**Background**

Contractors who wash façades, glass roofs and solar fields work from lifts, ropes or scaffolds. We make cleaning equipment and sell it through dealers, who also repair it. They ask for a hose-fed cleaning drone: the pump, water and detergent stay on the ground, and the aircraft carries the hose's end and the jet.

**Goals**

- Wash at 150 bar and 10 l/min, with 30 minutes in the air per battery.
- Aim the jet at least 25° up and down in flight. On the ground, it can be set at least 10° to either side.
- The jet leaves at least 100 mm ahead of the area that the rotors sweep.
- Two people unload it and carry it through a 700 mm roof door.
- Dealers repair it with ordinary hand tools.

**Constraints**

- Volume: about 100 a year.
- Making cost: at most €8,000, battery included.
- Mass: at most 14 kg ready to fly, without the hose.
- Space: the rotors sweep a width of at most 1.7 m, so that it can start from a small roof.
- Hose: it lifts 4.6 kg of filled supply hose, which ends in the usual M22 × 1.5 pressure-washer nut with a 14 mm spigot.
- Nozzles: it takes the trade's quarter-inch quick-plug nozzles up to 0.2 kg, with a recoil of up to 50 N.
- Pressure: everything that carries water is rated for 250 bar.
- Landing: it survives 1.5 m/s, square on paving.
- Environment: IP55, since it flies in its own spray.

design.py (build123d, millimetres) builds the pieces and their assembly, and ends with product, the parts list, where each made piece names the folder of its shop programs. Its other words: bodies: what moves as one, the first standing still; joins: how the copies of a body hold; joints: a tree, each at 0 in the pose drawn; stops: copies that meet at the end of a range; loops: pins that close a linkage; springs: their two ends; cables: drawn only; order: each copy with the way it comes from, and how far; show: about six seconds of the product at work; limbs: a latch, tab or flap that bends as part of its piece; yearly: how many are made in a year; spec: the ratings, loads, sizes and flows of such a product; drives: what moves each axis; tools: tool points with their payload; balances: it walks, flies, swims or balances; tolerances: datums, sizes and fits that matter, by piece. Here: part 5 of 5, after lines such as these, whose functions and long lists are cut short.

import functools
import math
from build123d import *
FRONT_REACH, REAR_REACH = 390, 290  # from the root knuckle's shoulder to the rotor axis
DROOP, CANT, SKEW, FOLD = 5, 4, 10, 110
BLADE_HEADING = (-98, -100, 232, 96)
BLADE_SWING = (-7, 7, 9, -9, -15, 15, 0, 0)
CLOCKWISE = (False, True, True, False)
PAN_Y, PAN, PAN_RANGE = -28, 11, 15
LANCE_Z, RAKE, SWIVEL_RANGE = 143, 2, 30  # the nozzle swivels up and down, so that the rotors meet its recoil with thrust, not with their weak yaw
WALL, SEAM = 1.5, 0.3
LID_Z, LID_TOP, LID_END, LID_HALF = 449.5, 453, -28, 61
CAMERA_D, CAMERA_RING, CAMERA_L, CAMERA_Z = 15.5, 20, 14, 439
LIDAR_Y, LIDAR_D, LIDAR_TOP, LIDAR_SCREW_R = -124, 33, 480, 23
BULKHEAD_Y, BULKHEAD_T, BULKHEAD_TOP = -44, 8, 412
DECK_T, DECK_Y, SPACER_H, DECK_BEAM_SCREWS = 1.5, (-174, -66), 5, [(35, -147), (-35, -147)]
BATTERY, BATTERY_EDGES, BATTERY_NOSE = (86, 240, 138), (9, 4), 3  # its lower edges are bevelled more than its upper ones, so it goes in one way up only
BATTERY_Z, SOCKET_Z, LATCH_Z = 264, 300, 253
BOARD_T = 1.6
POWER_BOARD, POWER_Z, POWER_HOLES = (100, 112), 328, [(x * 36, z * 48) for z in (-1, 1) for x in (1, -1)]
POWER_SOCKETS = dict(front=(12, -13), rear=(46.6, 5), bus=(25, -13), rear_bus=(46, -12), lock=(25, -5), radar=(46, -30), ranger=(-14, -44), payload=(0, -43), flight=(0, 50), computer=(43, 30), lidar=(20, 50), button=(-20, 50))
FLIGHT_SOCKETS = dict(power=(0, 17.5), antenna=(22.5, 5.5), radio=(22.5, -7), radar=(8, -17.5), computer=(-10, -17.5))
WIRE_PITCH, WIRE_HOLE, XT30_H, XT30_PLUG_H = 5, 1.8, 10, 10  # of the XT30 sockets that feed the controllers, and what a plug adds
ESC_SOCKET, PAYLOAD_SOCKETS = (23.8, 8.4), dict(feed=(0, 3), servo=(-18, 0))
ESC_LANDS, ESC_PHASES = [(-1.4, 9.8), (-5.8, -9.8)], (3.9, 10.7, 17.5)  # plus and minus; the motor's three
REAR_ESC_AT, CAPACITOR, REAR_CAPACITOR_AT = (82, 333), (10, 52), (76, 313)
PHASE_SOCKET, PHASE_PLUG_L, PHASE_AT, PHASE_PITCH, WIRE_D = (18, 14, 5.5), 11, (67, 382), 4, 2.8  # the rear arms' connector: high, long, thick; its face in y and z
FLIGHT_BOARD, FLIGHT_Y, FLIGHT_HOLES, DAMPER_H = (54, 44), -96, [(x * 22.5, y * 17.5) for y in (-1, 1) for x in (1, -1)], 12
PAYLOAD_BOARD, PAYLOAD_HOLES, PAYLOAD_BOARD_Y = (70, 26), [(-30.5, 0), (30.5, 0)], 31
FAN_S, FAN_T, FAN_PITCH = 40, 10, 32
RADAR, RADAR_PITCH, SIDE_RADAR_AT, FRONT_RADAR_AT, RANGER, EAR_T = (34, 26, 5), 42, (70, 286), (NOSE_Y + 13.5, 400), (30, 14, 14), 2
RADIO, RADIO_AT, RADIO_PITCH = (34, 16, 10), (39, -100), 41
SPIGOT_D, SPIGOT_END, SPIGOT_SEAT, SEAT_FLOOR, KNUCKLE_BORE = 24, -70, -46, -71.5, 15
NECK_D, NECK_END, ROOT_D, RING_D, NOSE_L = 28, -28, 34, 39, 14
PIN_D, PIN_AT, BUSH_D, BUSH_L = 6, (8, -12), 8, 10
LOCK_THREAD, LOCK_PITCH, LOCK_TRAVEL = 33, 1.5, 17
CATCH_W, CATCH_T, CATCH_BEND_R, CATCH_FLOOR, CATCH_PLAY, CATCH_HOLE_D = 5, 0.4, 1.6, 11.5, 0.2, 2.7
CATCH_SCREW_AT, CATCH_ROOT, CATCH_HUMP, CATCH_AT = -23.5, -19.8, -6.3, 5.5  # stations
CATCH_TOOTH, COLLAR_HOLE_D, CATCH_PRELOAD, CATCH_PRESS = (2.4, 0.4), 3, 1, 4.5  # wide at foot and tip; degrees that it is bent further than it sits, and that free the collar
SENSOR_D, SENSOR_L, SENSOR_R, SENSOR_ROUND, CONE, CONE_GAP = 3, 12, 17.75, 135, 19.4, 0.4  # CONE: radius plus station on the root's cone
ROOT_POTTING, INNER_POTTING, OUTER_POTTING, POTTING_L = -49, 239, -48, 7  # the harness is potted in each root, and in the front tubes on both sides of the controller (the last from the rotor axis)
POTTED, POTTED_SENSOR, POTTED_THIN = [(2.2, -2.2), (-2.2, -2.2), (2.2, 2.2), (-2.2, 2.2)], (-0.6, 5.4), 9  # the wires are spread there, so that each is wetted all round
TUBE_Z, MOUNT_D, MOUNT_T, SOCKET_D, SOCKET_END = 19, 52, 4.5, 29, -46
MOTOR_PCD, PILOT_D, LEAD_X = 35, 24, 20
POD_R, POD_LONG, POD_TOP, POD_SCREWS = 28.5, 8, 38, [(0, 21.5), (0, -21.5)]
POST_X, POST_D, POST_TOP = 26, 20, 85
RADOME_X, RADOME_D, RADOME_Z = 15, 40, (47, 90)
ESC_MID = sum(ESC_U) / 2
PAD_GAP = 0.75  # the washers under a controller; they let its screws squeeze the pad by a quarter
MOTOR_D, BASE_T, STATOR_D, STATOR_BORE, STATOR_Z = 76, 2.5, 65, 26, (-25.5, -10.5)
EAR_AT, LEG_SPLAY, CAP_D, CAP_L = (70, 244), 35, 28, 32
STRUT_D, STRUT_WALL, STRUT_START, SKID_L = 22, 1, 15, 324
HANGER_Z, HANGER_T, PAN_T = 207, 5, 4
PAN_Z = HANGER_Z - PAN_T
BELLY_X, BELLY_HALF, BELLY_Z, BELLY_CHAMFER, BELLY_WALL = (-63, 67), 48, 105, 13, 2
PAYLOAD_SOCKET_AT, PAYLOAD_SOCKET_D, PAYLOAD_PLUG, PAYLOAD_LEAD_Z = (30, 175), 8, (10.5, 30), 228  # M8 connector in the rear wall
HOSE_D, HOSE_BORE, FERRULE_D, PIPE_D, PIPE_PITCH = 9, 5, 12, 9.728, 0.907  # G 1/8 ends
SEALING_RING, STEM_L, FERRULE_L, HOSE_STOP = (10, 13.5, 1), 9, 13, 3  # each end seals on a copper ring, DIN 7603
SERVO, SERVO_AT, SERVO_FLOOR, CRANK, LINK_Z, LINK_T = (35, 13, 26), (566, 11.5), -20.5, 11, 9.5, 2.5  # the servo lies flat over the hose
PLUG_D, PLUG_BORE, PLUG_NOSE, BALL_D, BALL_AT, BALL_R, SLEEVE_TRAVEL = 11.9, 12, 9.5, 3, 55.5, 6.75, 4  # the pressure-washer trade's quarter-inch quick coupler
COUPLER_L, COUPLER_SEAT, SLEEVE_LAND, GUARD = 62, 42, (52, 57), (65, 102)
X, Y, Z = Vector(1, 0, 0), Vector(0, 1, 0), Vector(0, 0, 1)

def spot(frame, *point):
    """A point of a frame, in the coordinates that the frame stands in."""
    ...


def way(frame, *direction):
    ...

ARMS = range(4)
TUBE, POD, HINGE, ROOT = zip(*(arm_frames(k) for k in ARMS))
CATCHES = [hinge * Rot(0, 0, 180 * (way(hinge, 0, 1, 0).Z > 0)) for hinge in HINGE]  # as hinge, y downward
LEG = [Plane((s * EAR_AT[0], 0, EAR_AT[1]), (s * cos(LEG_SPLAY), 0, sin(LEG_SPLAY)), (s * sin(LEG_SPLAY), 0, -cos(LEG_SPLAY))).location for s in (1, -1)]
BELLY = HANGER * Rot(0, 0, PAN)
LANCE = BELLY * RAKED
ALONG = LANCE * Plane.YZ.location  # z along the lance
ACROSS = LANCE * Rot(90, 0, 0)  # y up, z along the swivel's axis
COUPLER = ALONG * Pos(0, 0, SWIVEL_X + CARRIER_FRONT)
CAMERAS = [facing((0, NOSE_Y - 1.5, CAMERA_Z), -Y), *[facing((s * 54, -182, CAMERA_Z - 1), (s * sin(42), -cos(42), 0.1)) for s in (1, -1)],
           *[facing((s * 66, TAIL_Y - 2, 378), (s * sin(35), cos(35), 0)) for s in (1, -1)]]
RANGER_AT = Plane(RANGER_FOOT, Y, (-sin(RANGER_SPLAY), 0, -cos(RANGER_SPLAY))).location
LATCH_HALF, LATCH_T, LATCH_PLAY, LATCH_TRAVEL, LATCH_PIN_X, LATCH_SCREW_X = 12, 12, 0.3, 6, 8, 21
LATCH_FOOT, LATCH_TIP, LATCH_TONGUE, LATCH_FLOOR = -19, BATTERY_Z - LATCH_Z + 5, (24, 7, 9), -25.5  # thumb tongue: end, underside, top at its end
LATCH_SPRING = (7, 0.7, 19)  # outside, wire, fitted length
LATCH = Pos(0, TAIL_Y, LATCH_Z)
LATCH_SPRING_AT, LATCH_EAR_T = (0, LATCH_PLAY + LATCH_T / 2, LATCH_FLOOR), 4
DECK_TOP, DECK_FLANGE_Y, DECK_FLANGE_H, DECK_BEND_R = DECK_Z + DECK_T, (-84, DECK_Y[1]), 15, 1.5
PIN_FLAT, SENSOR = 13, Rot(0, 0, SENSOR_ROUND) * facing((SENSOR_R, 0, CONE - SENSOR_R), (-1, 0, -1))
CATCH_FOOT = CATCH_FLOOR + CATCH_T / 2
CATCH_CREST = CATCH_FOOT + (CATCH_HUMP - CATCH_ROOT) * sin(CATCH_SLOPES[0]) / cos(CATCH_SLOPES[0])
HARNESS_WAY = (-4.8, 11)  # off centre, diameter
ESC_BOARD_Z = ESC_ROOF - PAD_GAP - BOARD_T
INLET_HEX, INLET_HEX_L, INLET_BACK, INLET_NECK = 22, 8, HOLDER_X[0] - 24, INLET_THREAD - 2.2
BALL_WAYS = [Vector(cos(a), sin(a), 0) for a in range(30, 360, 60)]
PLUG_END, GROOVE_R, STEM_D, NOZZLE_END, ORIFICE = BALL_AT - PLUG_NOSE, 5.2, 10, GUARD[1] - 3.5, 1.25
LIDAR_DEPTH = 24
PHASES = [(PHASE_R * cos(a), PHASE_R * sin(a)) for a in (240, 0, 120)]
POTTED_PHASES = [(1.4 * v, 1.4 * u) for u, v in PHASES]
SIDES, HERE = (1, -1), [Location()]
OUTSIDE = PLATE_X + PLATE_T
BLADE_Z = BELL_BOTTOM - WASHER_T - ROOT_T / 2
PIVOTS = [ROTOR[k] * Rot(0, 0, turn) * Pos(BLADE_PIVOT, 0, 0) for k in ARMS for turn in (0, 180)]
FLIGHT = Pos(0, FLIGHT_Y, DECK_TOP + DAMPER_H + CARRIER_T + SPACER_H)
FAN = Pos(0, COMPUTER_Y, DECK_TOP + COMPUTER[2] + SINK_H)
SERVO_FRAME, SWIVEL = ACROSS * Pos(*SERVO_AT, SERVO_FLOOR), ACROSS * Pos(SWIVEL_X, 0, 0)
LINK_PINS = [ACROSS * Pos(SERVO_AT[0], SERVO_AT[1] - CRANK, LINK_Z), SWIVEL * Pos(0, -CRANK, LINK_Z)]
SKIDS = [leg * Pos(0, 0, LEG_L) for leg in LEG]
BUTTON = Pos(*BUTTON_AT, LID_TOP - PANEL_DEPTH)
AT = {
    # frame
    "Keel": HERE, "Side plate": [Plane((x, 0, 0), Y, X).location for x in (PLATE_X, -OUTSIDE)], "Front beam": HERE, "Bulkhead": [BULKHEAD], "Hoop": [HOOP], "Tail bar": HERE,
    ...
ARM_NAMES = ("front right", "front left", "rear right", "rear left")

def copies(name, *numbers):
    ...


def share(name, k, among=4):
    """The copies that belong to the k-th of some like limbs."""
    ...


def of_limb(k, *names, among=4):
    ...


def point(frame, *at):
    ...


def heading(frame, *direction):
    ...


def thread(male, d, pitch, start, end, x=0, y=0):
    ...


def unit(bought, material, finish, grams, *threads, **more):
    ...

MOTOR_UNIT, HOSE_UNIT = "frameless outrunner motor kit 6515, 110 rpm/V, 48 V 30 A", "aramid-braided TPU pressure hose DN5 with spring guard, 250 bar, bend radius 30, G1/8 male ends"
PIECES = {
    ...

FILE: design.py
    "Hose end": unit(HOSE_UNIT, "stainless steel 316", "stainless steel", 11, thread(True, PIPE_D, PIPE_PITCH, 0, STEM_L))}


def blade(k, j):
    name = "Clockwise blade" if CLOCKWISE[k] else "Anticlockwise blade"
    return share(name, k // 2, 2)[j]


def tube(k):
    return ("Front tube", "Rear tube")[k // 2] + f"-{k % 2 + 1}"


def potted(k):
    return ("Front root potting", "Rear root potting")[k // 2] + f"-{k % 2 + 1}"


def pod(k):
    return ("Front pod cover", "Rear pod cover")[k // 2] + f"-{k % 2 + 1}"


def arm_copies(k):
    common = of_limb(k, "Arm knuckle", "Hinge bush", "Friction washer", "Stop ring", "Harness sleeve", "Tube pin", "Bearing spring", "Motor mount", "Blind rivet", "Pod screw", "Navigation light", "Motor base", "Stator", "Cable bush", "Motor screw", "Motor bearing outer ring")
    if k > 1:
        return [*common, tube(k), pod(k), *of_limb(k - 2, "Radome", "Satellite antenna", among=2)]
    return [*common, tube(k), pod(k), *of_limb(k, "Motor controller", "Thermal pad", "Controller washer", "Bulk capacitor"),
            *of_limb(k, "Radio antenna", "Inner potting", "Outer potting", "Controller cover", "Controller cradle", "Controller gasket", "Front controller screw", "Cradle screw", among=2)]


def all_of(*names):
    return [c for name in names for c in copies(name)]


BODIES = {"frame": ["Keel-1"], "battery": ["Battery-1"], "latch": ["Latch-1"],
          "module": all_of("Pan plate", "Lance holder", "Holder screw", "Payload board", "Payload board spacer", "Payload board screw", "Belly front", "Belly rear", "Belly screw", "Belly side screw", "Face screw",
                           "Vent plug", "Anchor eye", "Inlet", "Lance clamp screw", "Root sleeve", "Lance tube", "Head collar", "Liner", "Link hose", "Head top", "Head bottom", "Head screw", "Head collar screw",
                           "Servo case", "Servo screw", "Swivel bearing outer ring", "Payload socket", "Socket nut", "Payload plug") + ["Hose end-2", "Sealing ring-2"],
          "horn": ["Servo output-1", "Link screw-1"], "link": ["Link-1"], "sleeve": ["Coupler sleeve-1"],
          "nozzle": [*all_of("Nozzle carrier", "Carrier set screw", "Swivel bearing inner ring", "Coupler body", "Sleeve spring", "Sleeve ring", "Coupler ball", "Nozzle", "Nozzle seal", "Nozzle guard"),
                     "Link screw-2", "Hose end-1", "Sealing ring-1"]}
JOINS = [["Battery socket-1", "Power board-1", "solder"], ["Latch pin-1", "Tail bar-1", "press"], ["Computer sink-1", "Computer-1", "glue"], ["Pivot bush-1", "Hanger-1", "press"], *[[c, "Deck-1", "press"] for c in copies("Clinch nut")],
         *[[c, seat, "press"] for name, seat in (("Beam dowel", "Front beam-1"), ("Keel dowel", "Keel-1")) for c in copies(name)], *[[c, "Bulkhead-1", "press"] for c in copies("Guide pin")], *[[f"{side} gill mesh-1", "Cowl-1", "glue"] for side in ("Right", "Left")],
         *[[c, "Nose shell-1", "glue"] for c in copies("Corner vent") + copies("Camera", 1, 2, 3)], ["Camera-4", "Right shell-1", "glue"], ["Camera-5", "Left shell-1", "glue"],
         *[[c, other, "snap"] for c in copies("Damper ball") for other in ("Front bracket-1", "Damper plate-1")],
         ["Socket seal-1", "Battery socket-1", "glue"], ["Bay seal-1", "Tail bar-1", "glue"], ["Spine seal-1", "Right shell-1", "glue"], ["Bung-1", "Right shell-1", "press"], ["Bung-2", "Left shell-1", "press"],
         ["Root sleeve-1", "Lance holder-1", "clamp"], ["Lance tube-1", "Root sleeve-1", "glue"], ["Lance tube-1", "Head collar-1", "glue"],
         *[[c, "Nozzle carrier-1", "press"] for c in copies("Swivel bearing inner ring")], ["Sleeve ring-1", "Coupler body-1", "snap"], ["Nozzle guard-1", "Nozzle-1", "press"],
         ["Link hose-1", "Hose end-1", "crimp"], ["Liner-1", "Hose end-2", "crimp"], *[[f"Thermal pad-{k + 1}", f"Motor controller-{k + 1}", "glue"] for k in ARMS]]
JOINTS, LIMBS, STOPS, DRIVES = [], [], [], []

for n in (1, 2):
    JOINS += [*[[c, f"Side plate-{n}", "press"] for c in of_limb(n - 1, "Plate nut", "Small plate nut", "Beam dowel", "Keel dowel", among=2)], [f"Leg pellet-{n}", f"Leg socket-{n}", "press"],
              [f"Leg pin-{n}", f"Leg socket-{n}", "press"], [f"Leg strut-{n}", f"Leg ferrule-{n}", "glue"], [f"Leg strut-{n}", f"Tee-{n}", "glue"], [f"Tee pin-{n}", f"Tee-{n}", "glue"], [f"Skid-{n}", f"Tee-{n}", "glue"],
              *[[c, f"Skid-{n}", "press"] for c in share("Skid cap", n - 1, 2)], [f"Radome-{n}", f"Rear pod cover-{n}", "glue"], [f"Satellite antenna-{n}", f"Rear pod cover-{n}", "glue"],
              [f"Radio antenna-{n}", f"Front pod cover-{n}", "glue"], [f"Controller cradle-{n}", f"Front tube-{n}", "clamp"], [f"Vent mesh-{n}", f"Corner vent-{n}", "glue"],
              *[[f"{name}-{n}", f"Front tube-{n}", "glue"] for name in ("Bulk capacitor", "Inner potting", "Outer potting")], [f"Bulk capacitor-{n + 2}", f"Side plate-{n}", "glue"], [f"Phase socket-{n}", f"Side plate-{n}", "glue"]]


def stowed(k, toward=0):
    """The joint values that fold a propeller's blades together and point them that many degrees off the arm's line."""
    out = way(POD[k], 1, 0, 0)
    turn = (math.degrees(math.atan2(out.Y, out.X)) + toward - BLADE_HEADING[k] - 90 + 180) % 360 - 180
    return {f"{ARM_NAMES[k]} rotor": round(turn, 1), f"{ARM_NAMES[k]} blade 1": 90 - BLADE_SWING[2 * k], f"{ARM_NAMES[k]} blade 2": -90 - BLADE_SWING[2 * k + 1]}


for k, arm in enumerate(ARM_NAMES):
    n = k + 1
    BODIES |= {f"{arm} arm": arm_copies(k), f"{arm} collar": [f"Lock collar-{n}"], f"{arm} blade 1": [blade(k, 0)], f"{arm} blade 2": [blade(k, 1)],
               f"{arm} rotor": of_limb(k, "Motor bell", "Magnet ring", "Motor shaft", "Motor bearing inner ring", "Retainer washer", "Retainer screw", "Propeller hub", "Hub screw", "Blade screw", "Blade washer", "Blade spring washer")}
    JOINS += [[f"Lock sensor-{n}", f"Root knuckle-{n}", "glue"], [f"Hinge pin-{n}", f"Root knuckle-{n}", "press"], [f"Harness bush-{n}", f"Root knuckle-{n}", "press"],
              [f"Hinge bush-{n}", f"Arm knuckle-{n}", "press"], [f"Stop ring-{n}", f"Arm knuckle-{n}", "snap"], [potted(k), f"Root knuckle-{n}", "glue"],
              *[[c, f"Arm knuckle-{n}", "glue"] for c in share("Friction washer", k)], [f"Root seal-{n}", f"Root knuckle-{n}", "glue"],
              [f"Harness sleeve-{n}", f"Arm knuckle-{n}", "glue"], [f"Tube pin-{n}", f"Arm knuckle-{n}", "press"],
              [tube(k), f"Arm knuckle-{n}", "glue"], [tube(k), f"Motor mount-{n}", "glue"], [f"Navigation light-{n}", pod(k), "glue"], [f"Stator-{n}", f"Motor base-{n}", "glue"],
              [f"Cable bush-{n}", f"Motor mount-{n}", "press"], [f"Magnet ring-{n}", f"Motor bell-{n}", "glue"], [f"Motor shaft-{n}", f"Motor bell-{n}", "press"],
              *[[c, f"Motor shaft-{n}", "press"] for c in share("Motor bearing inner ring", k)]]
    JOINTS += [{"name": f"{arm} fold", "type": "hinge", "on": "frame", "moves": f"{arm} arm", "at": point(HINGE[k], PIN_AT[0], 0, PIN_AT[1]), "axis": heading(HINGE[k], 0, 1, 0), "range": [0, FOLD],
                "after": {f"{arm} lock": 360 * LOCK_TRAVEL / LOCK_PITCH, **stowed(k), **stowed((k + 2) % 4)}, "holds_by": [f"Friction washer-{2 * n}", f"Root knuckle-{n}"]},
               {"name": f"{arm} lock", "type": "screw", "on": f"{arm} arm", "moves": f"{arm} collar", "at": point(HINGE[k], 0, 0, 0), "axis": heading(HINGE[k], 0, 0, 1), "pitch": LOCK_PITCH,
                "range": [0, 360 * LOCK_TRAVEL / LOCK_PITCH], "after": {f"{arm} catch": CATCH_PRESS}, "comes_out": True},
               {"name": f"{arm} rotor", "type": "hinge", "on": f"{arm} arm", "moves": f"{arm} rotor", "at": point(POD[k], 0, 0, sum(STATOR_Z) / 2), "axis": heading(POD[k], 0, 0, 1)}]
    LIMBS += [{"name": f"{arm} catch", "of": f"Lock catch-{n}", "box": [[-CATCH_W, CATCH_FLOOR - 1, CATCH_ROOT - 1], [CATCH_W, CATCH_CREST + 1, CATCH_AT + 1]],
               "at": point(CATCHES[k], 0, CATCH_FOOT, CATCH_ROOT - 1), "axis": heading(CATCHES[k], 1, 0, 0), "range": [0, CATCH_PRESS]}]
    STOPS += [{"joint": f"{arm} fold", "at": at, "between": [f"Arm knuckle-{n}", f"Root knuckle-{n}"]} for at in (0, FOLD)]
    STOPS += [{"joint": f"{arm} lock", "at": at, "between": [f"Lock collar-{n}", f"{stop}-{n}"]} for at, stop in ((0, "Arm knuckle"), (360 * LOCK_TRAVEL / LOCK_PITCH, "Stop ring"))]
    DRIVES += [{"joint": f"{arm} rotor", "by": [f"Stator-{n}", f"Magnet ring-{n}"], "rated": 1.5, "peak": 2.5, "speed": 25200, "brake": False}]
    for j in (0, 1):
        ends = [end - BLADE_SWING[2 * k + j] for end in (-90, 90)]
        JOINTS += [{"name": f"{arm} blade {j + 1}", "type": "hinge", "on": f"{arm} rotor", "moves": f"{arm} blade {j + 1}", "at": point(PIVOTS[2 * k + j], 0, 0, BLADE_Z), "axis": heading(POD[k], 0, 0, 1),
                    "range": ends, "holds_by": [f"Blade washer-{4 * k + 2 * j + 2}", blade(k, j)]}]
        STOPS += [{"joint": f"{arm} blade {j + 1}", "at": at, "between": [blade(k, j), f"Propeller hub-{n}"]} for at in ends]

LANCE_UP, LANCE_ON, LANCE_SIDE = heading(LANCE, 0, 0, 1), heading(LANCE, 1, 0, 0), heading(ACROSS, 0, 0, 1)
JOINTS += [{"name": "pan", "type": "hinge", "on": "frame", "moves": "module", "at": [0, PAN_Y, HANGER_Z], "axis": [0, 0, 1], "range": [-PAN_RANGE - PAN, PAN_RANGE - PAN], "holds_by": ["Pan clamp washer-1", "Pan plate-1"]},
           {"name": "servo", "type": "hinge", "on": "module", "moves": "horn", "at": point(SERVO_FRAME, 0, 0, SERVO[2]), "axis": LANCE_SIDE, "range": [-SWIVEL_RANGE, SWIVEL_RANGE]},
           {"name": "link", "type": "hinge", "on": "horn", "moves": "link", "at": point(LINK_PINS[0], 0, 0, LINK_T / 2), "axis": LANCE_SIDE},
           {"name": "nozzle swivel", "type": "hinge", "on": "module", "moves": "nozzle", "at": point(SWIVEL, 0, 0, 0), "axis": LANCE_SIDE, "flexes": "Link hose-1"},
           {"name": "coupler sleeve", "type": "slide", "on": "nozzle", "moves": "sleeve", "at": point(COUPLER, 0, 0, BALL_AT), "axis": LANCE_ON, "range": [-SLEEVE_TRAVEL, 0]},
           {"name": "latch", "type": "slide", "on": "frame", "moves": "latch", "at": point(LATCH, 0, LATCH_SPRING_AT[1], LATCH_FOOT / 2), "axis": [0, 0, 1], "range": [-LATCH_TRAVEL, 0]},
           {"name": "battery", "type": "slide", "on": "frame", "moves": "battery", "at": [0, 76, BATTERY_Z], "axis": [0, 1, 0], "range": [0, BATTERY[1]], "after": {"latch": -LATCH_TRAVEL}, "comes_out": True}]
STOPS += [*[{"joint": "pan", "at": at - PAN, "between": ["Pan plate-1", "Pan clamp screw-1"]} for at in (-PAN_RANGE, PAN_RANGE)],
          {"joint": "coupler sleeve", "at": 0, "between": ["Coupler sleeve-1", "Sleeve ring-1"]}, {"joint": "coupler sleeve", "at": -SLEEVE_TRAVEL, "between": ["Coupler sleeve-1", "Coupler body-1"]},
          *[{"joint": "latch", "at": at, "between": ["Latch-1", "Latch pin-1"]} for at in (-LATCH_TRAVEL, 0)], {"joint": "battery", "at": 0, "between": ["Battery-1", "Bulkhead-1"]}]
DRIVES += [{"joint": "servo", "by": ["Servo case-1", "Servo output-1"], "rated": 0.7, "peak": 2, "speed": 60, "brake": False}]


# ---- Order of assembly
def put(what, source=None, travel=30, **more):
    what = [what] if isinstance(what, str) else what
    return [{"put": what, **({"from": [round(v, 6) for v in Vector(source).normalized()], "travel": travel} if source is not None else {}), **more}]


def fit(name, *numbers, travel=20, sense=1):
    """Screws, washers and pins go in along their own axes; parallel ones together."""
    ways = {}
    for copy in copies(name, *numbers):
        ways.setdefault(tuple(heading(AT[name][int(copy.rsplit("-", 1)[1]) - 1], 0, 0, sense)), []).append(copy)
    return [step for source, what in ways.items() for step in put(what, source, travel)]


def fit_on(k, name, among=4, **more):
    return fit(name, *[int(c.rsplit("-", 1)[1]) for c in share(name, k, among)], **more)


def group(name, source, travel, *steps, **more):
    """What is built on the bench, then put in as one."""
    return [{"group": name, "steps": [s for step in steps for s in step]}, *put("@" + name, source, travel, **more)]


def arm_steps(k):
    n, arm, up, out, across = k + 1, ARM_NAMES[k], way(POD[k], 0, 0, 1), way(TUBE[k], 1, 0, 0), way(HINGE[k], 0, 1, 0)
    rings = [[f"Motor bearing outer ring-{2 * k + j}", f"Motor bearing inner ring-{2 * k + j}"] for j in (1, 2)]
    bell = group(f"{arm} bell", -up, 45, put(f"Motor bell-{n}"), put(f"Motor shaft-{n}", up, 40), put(rings[0], up, 30), put(f"Magnet ring-{n}", up, 30))
    motor = group(f"{arm} motor", -up, 20, put(f"Motor base-{n}"), put(f"Stator-{n}", -up, 25), bell, fit_on(k, "Bearing spring", travel=10), put(rings[1], up, 10), fit_on(k, "Retainer washer"), fit_on(k, "Retainer screw"))
    antenna = put(f"Radio antenna-{n}", -up, 90) if k < 2 else put(f"Satellite antenna-{n - 2}", up, 10) + put(f"Radome-{n - 2}", up, 45)
    cover = group(f"{arm} pod", up, 50, put(pod(k)), put(f"Navigation light-{n}", way(POD[k], 1, 0, 0), 10), antenna)
    over = way(TUBE[k], 0, 0, 1)
    cradle = [] if k > 1 else put(f"Controller cradle-{n}", out, 120)
    # The leads are drawn out through the tube's slot and soldered and plugged to the board beside the arm; their spare length goes back into the tube as the cover comes down
    controller = [] if k > 1 else [*put([f"Inner potting-{n}", f"Outer potting-{n}"], in_place="poured"), *put(f"Bulk capacitor-{n}", over, 30),
                                   *put(share("Controller gasket", k, 2)[0], way(TUBE[k], 0, 1, 0), 15), *put(share("Controller gasket", k, 2)[1], way(TUBE[k], 0, -1, 0), 15),
                                   *group(f"{arm} controller", over, 30, put(f"Controller cover-{n}"), put(f"Thermal pad-{n}", -over, 35), put(share("Controller washer", k), -over, 35), put(f"Motor controller-{n}", -over, 35),
                                          fit_on(k, "Front controller screw", 2, travel=35)), *fit_on(k, "Cradle screw", 2)]
    root = group(f"{arm} root", -out, 45, put(f"Root knuckle-{n}"), fit_on(k, "Harness bush"), fit_on(k, "Lock sensor", sense=-1), put(f"Lock catch-{n}", way(CATCHES[k], 0, 1, 0), 15), fit_on(k, "Catch screw"))
    reach = (FRONT_REACH, REAR_REACH)[k // 2]
    # The bush is in the motor mount before the motor, whose leads are fed through it one by one
    return group(f"{arm} arm", out, 80, put(f"Arm knuckle-{n}"), fit_on(k, "Hinge bush"), fit_on(k, "Friction washer", travel=15), fit_on(k, "Harness sleeve", travel=40), root, put(f"Hinge pin-{n}", across, 35),
                 put(tube(k), out, 40), put(f"Tube pin-{n}", across, 35), put(f"Lock collar-{n}", out, reach), put(f"Stop ring-{n}", out, reach), cradle, put(f"Motor mount-{n}", out, 40),
                 fit_on(k, "Blind rivet"), fit_on(k, "Cable bush"), motor, fit_on(k, "Motor screw", travel=40), controller, cover, fit_on(k, "Pod screw", travel=45),
                 put(potted(k), in_place="poured"), put(f"Root seal-{n}", -out, 50)) + fit_on(k, "Knuckle screw", travel=60)


def propeller_steps(k):
    n, down, washers = k + 1, way(POD[k], 0, 0, -1), share("Blade washer", k)
    return [*put(washers[::2], down), *put([blade(k, 0), blade(k, 1)], down), *put(washers[1::2], down), *put(share("Blade spring washer", k), down), *put(f"Propeller hub-{n}", down),
            *fit_on(k, "Blade screw"), *fit_on(k, "Hub screw")]

def plate_steps(k):
    return group(f"side plate {k + 1}", X * SIDES[k], 40, put(f"Side plate-{k + 1}"), fit_on(k, "Plate nut", 2, travel=5), fit_on(k, "Small plate nut", 2, travel=5))


def leg_steps(k):
    n, down = k + 1, way(LEG[k], 0, 0, 1)
    return [*group(f"leg socket {n}", down, 20, put(f"Leg socket-{n}"), put(f"Leg pin-{n}", -down, 20), fit_on(k, "Leg pellet", 2)), *fit_on(k, "Leg screw", 2, travel=45),
            *group(f"leg {n}", down, 40, put(f"Leg ferrule-{n}"), put(f"Leg sleeve-{n}", down, 45), put(f"Leg strut-{n}", down, 50), put(f"Tee-{n}", down, 45), fit_on(k, "Tee pin", 2, travel=35),
                   put(f"Skid-{n}", Y, 210), fit_on(k, "Skid cap", 2, travel=35))]


FORWARD, UPWARD, SIDEWARD = Vector(LANCE_ON), Vector(LANCE_UP), Vector(LANCE_SIDE)
BALLS_ASIDE = {"Coupler sleeve-1": list(FORWARD * -SLEEVE_TRAVEL), **{c: heading(COUPLER, *(out * 0.8)) for c, out in zip(copies("Coupler ball"), BALL_WAYS)}}
# The servo's lead goes into the lance with the hose; the belly's rear half goes on last, once both leads are plugged into the payload board
MODULE_STEPS = group(
    "module", -Z, 30, put("Lance holder-1"), put("Inlet-1", -FORWARD), put("Sealing ring-2", FORWARD, 15), put(["Liner-1", "Link hose-1", *copies("Hose end")], FORWARD, 130),
    group("lance", FORWARD, 680, put("Lance tube-1"), put("Root sleeve-1", -FORWARD, 90), put("Head collar-1", FORWARD)), fit("Lance clamp screw", travel=35),
    put("Belly front-1", FORWARD, 730), fit("Face screw"), fit("Vent plug"),
    group("pan plate", Z, 30, put("Pan plate-1"), fit("Payload board spacer"), put("Payload board-1", -Z), fit("Payload board screw")), fit("Holder screw"),
    group("carrier", FORWARD, 30, put("Nozzle carrier-1"), *[put([f"Swivel bearing outer ring-{n}", f"Swivel bearing inner ring-{n}"], SIDEWARD * s, 10) for n, s in zip((1, 2), SIDES)]),
    put("Sealing ring-1", FORWARD, 20),
    group("coupler", FORWARD, 20, put("Coupler body-1"), put("Nozzle seal-1", FORWARD, 15), put("Sleeve spring-1", FORWARD), *[put(c, way(COUPLER, *out), 10) for c, out in zip(copies("Coupler ball"), BALL_WAYS)],
          put("Coupler sleeve-1", FORWARD), put("Sleeve ring-1", FORWARD, 10)), fit("Carrier set screw"),
    put("Link-1", SIDEWARD), fit("Link screw", 2), put(["Servo case-1", "Servo output-1"], UPWARD, 30), fit("Link screw", 1),
    put("Head top-1", UPWARD), fit("Servo screw", travel=30), put("Head bottom-1", -UPWARD), fit("Head screw"), fit("Head collar screw"),
    group("belly rear", way(BELLY, -1, 0, 0), 90, put("Belly rear-1"), fit("Payload socket"), fit("Socket nut", travel=12)), fit("Belly screw"), fit("Belly side screw"), fit("Anchor eye"),
    group("nozzle", FORWARD, 30, put("Nozzle-1"), put("Nozzle guard-1", FORWARD, 40), aside=BALLS_ASIDE))
ORDER = [step for steps in (
    put("Keel-1"), plate_steps(0), fit("Frame screw", 1, 2), put(["Front beam-1", "Bulkhead-1", "Hoop-1", "Tail bar-1"], -X), fit("Frame screw", *range(3, 10)),
    plate_steps(1), fit("Frame screw", *range(10, 19)), fit("Beam dowel"), fit("Keel dowel"), put("Right shoulder-1", X), put("Left shoulder-1", -X), fit("Shoulder bolt"),
    put(["Right rail-1", "Left rail-1"], Y, 250), fit("Rail screw"), put("Bay seal-1", Z, 10), put("Latch pin-1", Y), fit("Guide pin"),
    group("power board", None, 0, put("Power board-1"), put("Battery socket-1", Y), put("Socket seal-1", Y), path=[[0, -15, 0], [0, 0, -4], [0, -16, 0]]), fit("Power board screw"),
    fit("Thermal pad", 3, 4), fit("Controller washer", 5, 6, 7, 8), fit("Motor controller", 3, 4), fit("Rear controller screw"), put("Bulk capacitor-3", X), put("Bulk capacitor-4", -X),
    put("Phase socket-1", X), put("Phase socket-2", -X), fit("Radar", 2, 3), fit("Side radar screw"),
    put("Yoke shell-1", -Y, 120), fit("Yoke screw"), arm_steps(0), arm_steps(1),
    fit("Deck spacer"), group("deck", None, 0, put("Deck-1"), fit("Clinch nut", travel=5), path=[[0, 0, 25], [0, -130, 0]]), fit("Deck screw"), fit("Deck side screw"),
    fit("Board damper"), fit("Sensor carrier"), fit("Flight controller spacer"), fit("Flight controller"), fit("Flight controller screw"), fit("Radio"), fit("Radio screw"),
    fit("Computer"), fit("Computer screw"), fit("Computer sink"), put(["Fan frame-1", "Fan rotor-1"], Z), fit("Fan screw", travel=40),
    group("right side", X, 110, put("Right shell-1"), fit("Camera", 4), fit("Spine seal", travel=10)), group("left side", -X, 110, put("Left shell-1"), fit("Camera", 5), fit("Downward ranger"), fit("Ranger screw")),
    fit("Shell screw", 1, 2, 3, 4, 9, 10, 11, 12, travel=35), fit("Spine screw"), arm_steps(2), arm_steps(3), fit("Bung"), fit("Phase plug", travel=10),
    group("nose", -Y, 110, put("Nose shell-1"), fit("Corner vent"), fit("Vent mesh", sense=-1, travel=10), fit("Camera", 1, 2, 3), fit("Radar", 1, sense=-1), fit("Front radar screw")),
    group("cowl", Z, 110, put("Cowl-1"), put("Right gill mesh-1", -X), put("Left gill mesh-1", X)), fit("Shell screw", 5, 6, 7, 8, 13, 14, 15, 16),
    fit("Lid seal", travel=10), group("lid", Z, 40, put("Lid-1"), put("Lidar seal-1", -Z), put("Lidar-1", -Z, 40), fit("Lidar screw"), fit("Power button"), fit("Button nut")), fit("Lid screw"),
    leg_steps(0), leg_steps(1), group("bracket", -Y, 100, put("Front bracket-1"), fit("Damper ball", sense=-1), put("Damper plate-1", -Z)), fit("Bracket screw"),
    put(copies("Pillar"), -Z), put("Mount shroud-1", -Z, 40), group("hanger", -Z, 30, put("Hanger-1"), fit("Pivot bush")), fit("Hanger screw", travel=55), MODULE_STEPS, fit("Pan clamp washer"), fit("Pan clamp screw"), fit("Payload plug"),
    *[propeller_steps(k) for k in ARMS], group("latch", Y, 30, put("Latch housing-1"), put("Latch spring-1", Z, 40), put("Latch-1", Z, 40)), fit("Latch screw"),
    put("Battery-1", Y, 270, aside={"Latch-1": [0, 0, -LATCH_TRAVEL]})) for step in steps]


# ---- Cables; in the arms they are single fine-stranded silicone wires in a braided sleeve, primed where they are potted and tied fast behind the root knuckle
def lead(d, *runs, finish="black rubber"):
    """A cable along straight runs (body, frame, corners ...), each corner rounded to a good three diameters."""
    corners = [(body, spot(frame, *p)) for body, frame, *points in runs for p in points]
    ways = [(b - a).normalized() for (_, a), (_, b) in zip(corners, corners[1:])]
    through = [(*corners[0], ways[0])]
    for (body, p), before, after in zip(corners[1:], ways, ways[1:]):
        turn = before.get_angle(after)
        back = max(1, 3.2 * d * math.tan(math.radians(turn) / 2))
        through += [(body, p - before * back, before), (body, p + after * back, after)] if turn > 0.5 else [(body, p, after)]
    through.append((*corners[-1], ways[-1]))
    return {"d": d, "finish": finish, "through": [[body, [round(v, 2) for v in p], [round(v, 3) for v in along]] for body, p, along in through]}


def aboard(*points, side=1):
    return ("frame", Location(), *[(side * x, y, z) for x, y, z in points])


SLACK_FROM, SLACK_STEP, SLACK_SWAY, SLACK_BENDS = 52, 17, 5.5, 10
WIRES = [(-3.2, -1.9), (-6.3, -1.9), (-3.1, 1.3), (-6.3, 1.8)]  # where each passes the hinge


def over_hinge(k, wire):
    """Through the potting in the root knuckle's bore, past the tongue and into the tube. There it snakes: that holds the 21 mm which the fold draws out."""
    (across, up), place = WIRES[wire], POTTED[wire]
    snake = [(across - HARNESS_WAY[0] - SLACK_SWAY * (-1) ** n, up, SLACK_FROM + SLACK_STEP * n) for n in range(SLACK_BENDS + 1)]
    beyond = [(*place, INNER_POTTING - 4), (*place, INNER_POTTING + POTTING_L + 4)] * (k < 2)
    return (("frame", HINGE[k], (*place, SPIGOT_END - 12), (*place, ROOT_POTTING + POTTING_L + 3), (across, up, -17)),
            (f"{ARM_NAMES[k]} arm", HINGE[k], (across, up, NOSE_L + 4), (across, up, SLACK_FROM - 12), *snake, *beyond))


def sensor_lead(k):
    return "frame", HINGE[k], tuple(spot(SENSOR, 0, 0, SENSOR_L)), tuple(spot(SENSOR, 0, 0, SENSOR_L + 3)), (*POTTED_SENSOR, ROOT_POTTING + POTTING_L + 6), (*POTTED_SENSOR, SPIGOT_END - 7)


def through_outer_potting(y, z):
    return (OUTER_POTTING - 3, y, z), (OUTER_POTTING + POTTING_L + 3, y, z)


# Rails: 48.2 V from the battery through the blade socket and the power board, 100 A at peak. A flight rail of 5 V 1 A, with a converter and fuse of its own, feeds nothing but the flight controller's processor,
# its sensors and the enable latch. The accessories have 12 V 4 A and, from that, 5 V 2 A, with a fuse in each branch; their 5 V stands in, through a diode, if the flight rail fails.
# The computer with its cameras and fan takes 1.65 A, through a 3 A fuse (2.3 A at 60 C) and two contacts a pole; the lidar takes 0.42 A through a 1.1 A fuse and a plug of its own.
# The payload has a 12 V 1 A converter of its own. Each board makes its own 3.3 V; each motor controller lives on its own 48 V feed.
# Rotors: each motor has a controller (six 100 V MOSFETs; at peak 25 A from the battery and 30 A in the windings), fed by 2 x 1.5 mm2 from a keyed XT30 plug, and three 1.5 mm2 phase leads.
# The rear arms plug into their controllers' pigtails. The motors have no brake or encoder, and a CAN bus to themselves.
# A pack of three capacitors on each controller's supply lands takes the ripple (7 A in hover with the hose, 11 A at peak, 12 A rated); it is bedded in silicone.
# Servo: 12 V and pulses from the payload board, by the lead in the lance; the payload lead brings 12 V and the accessories' CAN bus to the plug on the belly's back.
# Sensors: the lidar's data, cameras and fan go to the computer, and its video by Ethernet to the radio; satellite antennas, the radio's commands and front radar to the flight controller;
# side radars, ranger and front lock sensors to the power board; rear lock sensors and front lights to their motor controllers; rear lights to the antennas' harness.
# Stop: the controllers run only while a latch on the power board holds their enable lines up. The flight controller sets it on arming; the radio's stop command, a lost flight controller
# or, on the ground, the power button clears it if it lasts 0.2 s, and it stays cleared until the pilot arms again. From take-off to touchdown the flight controller shuts the button out.
BOARD_FACE, FLIGHT_TOP, SOCKETS_TOP = BULKHEAD_Y - BULKHEAD_T - BOARD_T, FLIGHT.position.Z + BOARD_T, DECK_TOP + 10
FEED_Y, SERVO_LEAD_X = PAYLOAD_BOARD_Y - PAYLOAD_SOCKETS["feed"][1], PAYLOAD_SOCKETS["servo"][0]


def power_socket(name, off=0):
    """A socket of the power board, or a place so far in front of it."""
    x, z = POWER_SOCKETS[name]
    return x, BOARD_FACE - off, POWER_Z + z


def flight_socket(name, z=FLIGHT_TOP):
    x, y = FLIGHT_SOCKETS[name]
    return x, FLIGHT_Y + y, z


CABLES = []
for k, arm in enumerate(ARM_NAMES):
    s, limb = SIDES[k % 2], f"{arm} arm"
    light = (POD_LONG + POD_R - 2.9, 0, 18)
    body, board = (limb, "frame")[k // 2], AT["Motor controller"][k]
    to_stator = [(limb, POD[k], (-30, v, TUBE_Z + 3 + u), (LEAD_X + u, v, TUBE_Z + u), (LEAD_X + u, v, STATOR_Z[1] + 2.2)) for u, v in PHASES]
    if k < 2:
        x, y, z = power_socket("front", XT30_H)
        for n, (u, v) in enumerate(ESC_LANDS):
            pole, side = x + (n - 0.5) * WIRE_PITCH, math.copysign(1, -v)
            CABLES += [lead(WIRE_D, aboard((pole, y, z), (pole, y - XT30_PLUG_H - 12, z), (10 - 3.5 * n, -105, 306 - 6 * n), (10 - 3.5 * n, -122, 304), side=s), *over_hinge(k, n),
                            (limb, TUBE[k], (ESC_MID - 32, side * 2, 4), (ESC_MID - 17, side * 3.5, 15.5), (ESC_MID + u, -v, ESC_BOARD_Z - WIRE_D / 2))),
                       lead(WIRE_D, (limb, TUBE[k], (ESC_MID + CAPACITOR[1] / 2, side * 2, -5), (ESC_MID + 39, side * 5.5, -5), (ESC_MID + 39, side * 5.5, 6), (ESC_MID + 22, side * 4, 8), (ESC_MID + 12, side * 4, 14.5), (ESC_MID + u, -v, ESC_BOARD_Z - WIRE_D / 2)))]
        CABLES += [*[lead(WIRE_D, (limb, TUBE[k], (ESC_MID + u, 0, ESC_BOARD_Z), (ESC_MID + u + 4, POTTED_PHASES[n][0], POTTED_PHASES[n][1] + 4), *through_outer_potting(*POTTED_PHASES[n])), to_stator[n]) for n, u in enumerate(ESC_PHASES)],
                   lead(2, aboard(power_socket("bus"), power_socket("bus", 25), (13, -105, 310), (13, -120, 310), side=s), *over_hinge(k, 2),
                        (limb, TUBE[k], (ESC_MID - 34, -4, 2), (ESC_MID - 23, -2.5, 9), (ESC_MID - ESC_SOCKET[0] - 3, -ESC_SOCKET[1], ESC_BOARD_Z - 1.5))),
                   lead(1.4, aboard((RADIO_AT[0] - 8, -105 - 2 * s, DECK_TOP + 5), (5 * s + 2, -105 - 2 * s, DECK_TOP + 5), (5 * s + 2, -104 - 3 * s, 315), (12 * s, -130, 311)), *over_hinge(k, 3),
                        (limb, TUBE[k], (ESC_MID - 28, POTTED_THIN, 0), (-10, POTTED_THIN, 0)), (limb, POD[k], (POST_X, 0, 27), (POST_X, 0, POST_TOP - WALL - 36))),
                   lead(1.4, (limb, TUBE[k], (ESC_MID + 20, -3.8, ESC_BOARD_Z), (ESC_MID + 22, -3.8, 11), (ESC_MID + 28, -POTTED_THIN, 0), *through_outer_potting(-POTTED_THIN, 0), (-10, -POTTED_THIN, 0)), (limb, POD[k], (22, -7, 18), light)),
                   lead(1, sensor_lead(k), aboard((16, -135, 316), power_socket("lock", 30), power_socket("lock"), side=s))]
    else:
        y, z = REAR_ESC_AT
        (face, level), off = PHASE_AT, OUTSIDE + PHASE_SOCKET[2] / 2
        for n, (u, v) in enumerate(ESC_LANDS):
            land = tuple(spot(board, u, v, BOARD_T + WIRE_D / 2))
            pole = power_socket("rear", -BOARD_T - XT30_H)
            CABLES += [lead(WIRE_D, aboard(*[(pole[0], pole[1] + out, pole[2] + (n - 0.5) * WIRE_PITCH) for out in (0, XT30_PLUG_H)], (47, 4, z + 5 * n - 2.5), (60, 32, z + 5 * n - 2.5), (60, y - 22, land[2]), side=s), aboard(land)),
                       lead(WIRE_D, aboard((OUTSIDE + 3 + 4 * n, REAR_CAPACITOR_AT[0] + CAPACITOR[1] / 2, REAR_CAPACITOR_AT[1]), (60 + 3 * n, 116, REAR_CAPACITOR_AT[1]), (63 + 3 * n, 116, z - 3), (63 + 3 * n, y + 12, land[2]), side=s), aboard(land))]
        for n, u in enumerate(ESC_PHASES):
            pole = level + (n - 1) * PHASE_PITCH
            CABLES += [lead(WIRE_D, aboard((OUTSIDE + PAD_GAP + BOARD_T + WIRE_D / 2, y + u, z), (61, y + u, 356 + 3 * n), (61, 38 - 3 * n, 356 + 3 * n), (off + 1, 38 - 3 * n, pole), (off, face - PHASE_SOCKET[1], pole), side=s)),
                       lead(WIRE_D, aboard((off, face + PHASE_PLUG_L, pole), (61, 106 + 3 * n, pole), (60, 106 + 3 * n, z - 4 + 3 * n), (58, 130, z - 4 + 3 * n), side=s), *over_hinge(k, n), to_stator[n])]
        CABLES += [lead(1.4, aboard((OUTSIDE + PAD_GAP + BOARD_T + 1.5, y + ESC_SOCKET[0] + 3, z + s * ESC_SOCKET[1]), (57, y + 36, z + s * ESC_SOCKET[1]), (58, y + 30, 362), (58, 46, 364), (off, 46, level - 7), (off, face - PHASE_SOCKET[1], level - 7), side=s)),
                   lead(2, aboard(power_socket("rear_bus", -BOARD_T - 8), (47, -14, 322), (47, 4, 324), (57, 30, 326), (57, y - 36, z + s * ESC_SOCKET[1]), (56.6, y - ESC_SOCKET[0] - 3, z + s * ESC_SOCKET[1]), side=s)),
                   lead(2, aboard(flight_socket("antenna"), flight_socket("antenna", 366), (36, -66, 366), (56, -52, 353), (56, 100, 353), (62, 118, z + 4), side=s), *over_hinge(k, 3),
                        (limb, TUBE[k], (-24, 0, 7), (-14, 0, 7)), (limb, POD[k], (RADOME_X, 0, 29), (RADOME_X, 0, RADOME_Z[0]))),
                   lead(1.4, (limb, POD[k], (RADOME_X + 3.5, 0, RADOME_Z[0]), (RADOME_X + 3.5, 0, 32), (28, 0, 24), light)),
                   lead(1, sensor_lead(k), aboard((60, 135, z + 5), (57, 102, z + 5), (57, 102, level - 7), (off, face + PHASE_PLUG_L, level - 7), side=s)),
                   lead(1.4, ("frame", CAMERAS[k + 1], (0, 0, -CAMERA_L - 0.5), (0, 0, -CAMERA_L - 8)), aboard((60, 160, 372), (58, 120, 370), (56, -55, 370), (42, -70, 372), (31, -138, 355), (31, -138, SOCKETS_TOP), side=s)),
                   lead(1.4, aboard((OUTSIDE + 2.5, SIDE_RADAR_AT[0] - 17, 294), (OUTSIDE + 4, -24, 294), power_socket("radar", -16), power_socket("radar", -BOARD_T), side=s))]
CABLES += [lead(4, aboard(flight_socket("power"), flight_socket("power", power_socket("flight")[2]), power_socket("flight"))),
           lead(3, aboard(power_socket("computer"), power_socket("computer", 56), (29, -141, 356), (29, -141, SOCKETS_TOP))),
           lead(2, aboard(flight_socket("computer"), flight_socket("computer", 367), (-29, -118, 367), (-31, -143, 364), (-31, -143, SOCKETS_TOP))),
           lead(2, aboard((RADIO_AT[0], -95, DECK_TOP + RADIO[2]), (RADIO_AT[0], -95, 364), flight_socket("radio", 364), flight_socket("radio"))),
           lead(2.5, aboard((31, -136, SOCKETS_TOP), (33, -136, 358), (RADIO_AT[0], -110, 358), (RADIO_AT[0], -110, DECK_TOP + RADIO[2]))),
           lead(1.6, aboard((FAN_S / 2, -148, FAN.position.Z + 3), (31, -148, FAN.position.Z + 3), (31, -148, SOCKETS_TOP))),
           lead(3, aboard((-10, LIDAR_Y, LID_Z - LIDAR_DEPTH), (-10, LIDAR_Y, 405), (-31, -150, 385), (-31, -150, SOCKETS_TOP))),
           lead(2, aboard((10, LIDAR_Y, LID_Z - LIDAR_DEPTH), (10, LIDAR_Y, 408), power_socket("lidar", 30), power_socket("lidar"))),
           lead(1.4, ("frame", CAMERAS[0], (0, 0, -CAMERA_L - 0.5), (0, 0, -CAMERA_L - 10)), aboard((31, -160, 400), (31, -160, SOCKETS_TOP))),
           *[lead(1.4, ("frame", CAMERAS[n], (0, 0, -CAMERA_L - 0.5), (0, 0, -CAMERA_L - 9)), aboard((33, -156, 400), (33, -156, SOCKETS_TOP), side=s)) for n, s in zip((1, 2), SIDES)],
           lead(1.4, aboard((8, *FRONT_RADAR_AT), flight_socket("radar", FRONT_RADAR_AT[1]), flight_socket("radar"))),
           lead(1.4, ("frame", RANGER_AT, (0, 0, 0), (0, 0, -13)), aboard((-61, 20, 268), (-58, -24, 269.5), (-47.5, -36, 269.5), (-47.5, -62, 269.5), power_socket("ranger", 12), power_socket("ranger"))),
           lead(2, ("frame", BUTTON, (0, 0, -16), (0, 0, -28)), aboard((-20, -66, 405), power_socket("button", 12.4), power_socket("button"))),
           lead(4, aboard(power_socket("payload"), power_socket("payload", 14.4), (0, -68, 260), (0, PAN_Y, 260), (0, PAN_Y, PAYLOAD_LEAD_Z), (0, 20, PAYLOAD_LEAD_Z), (-15, 75, PAYLOAD_LEAD_Z)),
                ("module", BELLY, (-150, PAYLOAD_SOCKET_AT[0], 215), (-150, *PAYLOAD_SOCKET_AT), (BELLY_X[0] - PAYLOAD_PLUG[1], *PAYLOAD_SOCKET_AT))),
           lead(3, ("module", BELLY, (BELLY_X[0] + 10, *PAYLOAD_SOCKET_AT), (0, FEED_Y, PAYLOAD_SOCKET_AT[1]), (0, FEED_Y, PAN_Z - SPACER_H - BOARD_T))),
           *[lead(1.2, ("module", BELLY, (SERVO_LEAD_X + 2 * n, PAYLOAD_BOARD_Y, PAN_Z - SPACER_H - BOARD_T), (SERVO_LEAD_X + 2 * n, PAYLOAD_BOARD_Y, 165)),
                  ("module", LANCE, (5, 1.3 * n, 7), (SERVO_AT[0] + 8 - SERVO[0], 1.3 * n, 7)), finish=f"{colour} rubber") for n, colour in zip((-1, 0, 1), ("black", "red", "white"))]]


def spinning(turns):
    return {f"{arm} rotor": 360 * turns * (-1 if cw else 1) for arm, cw in zip(ARM_NAMES, CLOCKWISE)}


product = {
    "name": "CleanX cleaning spray drone", "yearly": 100, "balances": True,
    "pieces": PIECES, "bodies": BODIES, "joins": JOINS, "joints": JOINTS, "limbs": LIMBS, "stops": STOPS, "drives": DRIVES,
    "loops": [{"between": ["link", "nozzle"], "at": point(LINK_PINS[1], 0, 0, LINK_T / 2), "axis": LANCE_SIDE}],
    "springs": [{"copy": "Sleeve spring-1", "from": ["nozzle", point(COUPLER, 0, 0, COUPLER_SEAT + 0.5)], "to": ["sleeve", point(COUPLER, 0, 0, SLEEVE_LAND[0])]},
                {"copy": "Latch spring-1", "from": ["frame", point(AT["Latch spring"][0], 0, 0, 0)], "to": ["latch", point(AT["Latch spring"][0], 0, 0, LATCH_SPRING[2])]}],
    # The coupler takes other nozzles up to 0.2 kg; the eye carries the filled supply hose
    "tools": [{"on": "Nozzle-1", "at": point(COUPLER, 0, 0, NOZZLE_END), "payload_kg": 0.2}, {"on": "Anchor eye-1", "at": point(AT["Anchor eye"][0], 0, 0, 19.5), "payload_kg": 4.6}],
    "cables": CABLES, "order": ORDER, "tolerances": {"together": [["Side plate", "Front beam"], ["Side plate", "Keel"]]},
    "show": [{"move": {"pan": -PAN}, "seconds": 0.6}, {"move": {**spinning(1), "servo": SWIVEL_RANGE}, "seconds": 0.7, "steady": True},
             {"move": {**spinning(3), "servo": -SWIVEL_RANGE}, "seconds": 1.4, "steady": True}, {"move": {**spinning(4), "servo": 0}, "seconds": 0.7, "steady": True},
             {"move": {f"{arm} catch": CATCH_PRESS for arm in ARM_NAMES}, "seconds": 0.2},
             {"move": {**{name: value + spinning(4).get(name, 0) for k in ARMS for name, value in stowed(k).items()}, **{f"{arm} lock": 360 * LOCK_TRAVEL / LOCK_PITCH for arm in ARM_NAMES}}, "seconds": 1.2},
             {"move": {f"{arm} {joint}": to for arm in ARM_NAMES for joint, to in (("fold", FOLD), ("catch", 0))}, "seconds": 1.6}],
    "spec": {"grams": 11140,
             "size": [None, None, LIDAR_TOP], "volts": 48.2, "watts": 1800, "run_hours": 0.5, "ip": 55, "mates": [["Inlet-1", "M22x1.5"]],
             "loads": [{"in": "Inlet-1", "bar": 250}, {"in": "Coupler body-1", "bar": 250}, {"on": "Nozzle-1", "newtons": 50, "way": list(-FORWARD)}, {"on": "Anchor eye-1", "newtons": 45, "way": [0, 0, -1]},
                       *[{"on": f"Motor base-{k + 1}", "newtons": 70, "way": heading(POD[k], 0, 0, 1)} for k in ARMS],
                       # A landing at 1.5 m/s, square on both skids, and a touchdown on their ends at 3 g
                       *[{"on": c, "newtons": 1000, "way": [0, 0, 1]} for c in copies("Tee")], *[{"on": c, "newtons": 180, "way": [0, 0, 1], "at": point(skid, 0, SKID_L / 2 - CAP_L / 2, 0)} for c, skid in zip(copies("Skid"), SKIDS)]],
             "flows": [{"of": "water", "bar": 150, "in": point(ALONG, 0, 0, INLET_BACK + 3), "out": point(COUPLER, 0, 0, NOZZLE_END - 0.5), "bore": 1.2}]}}
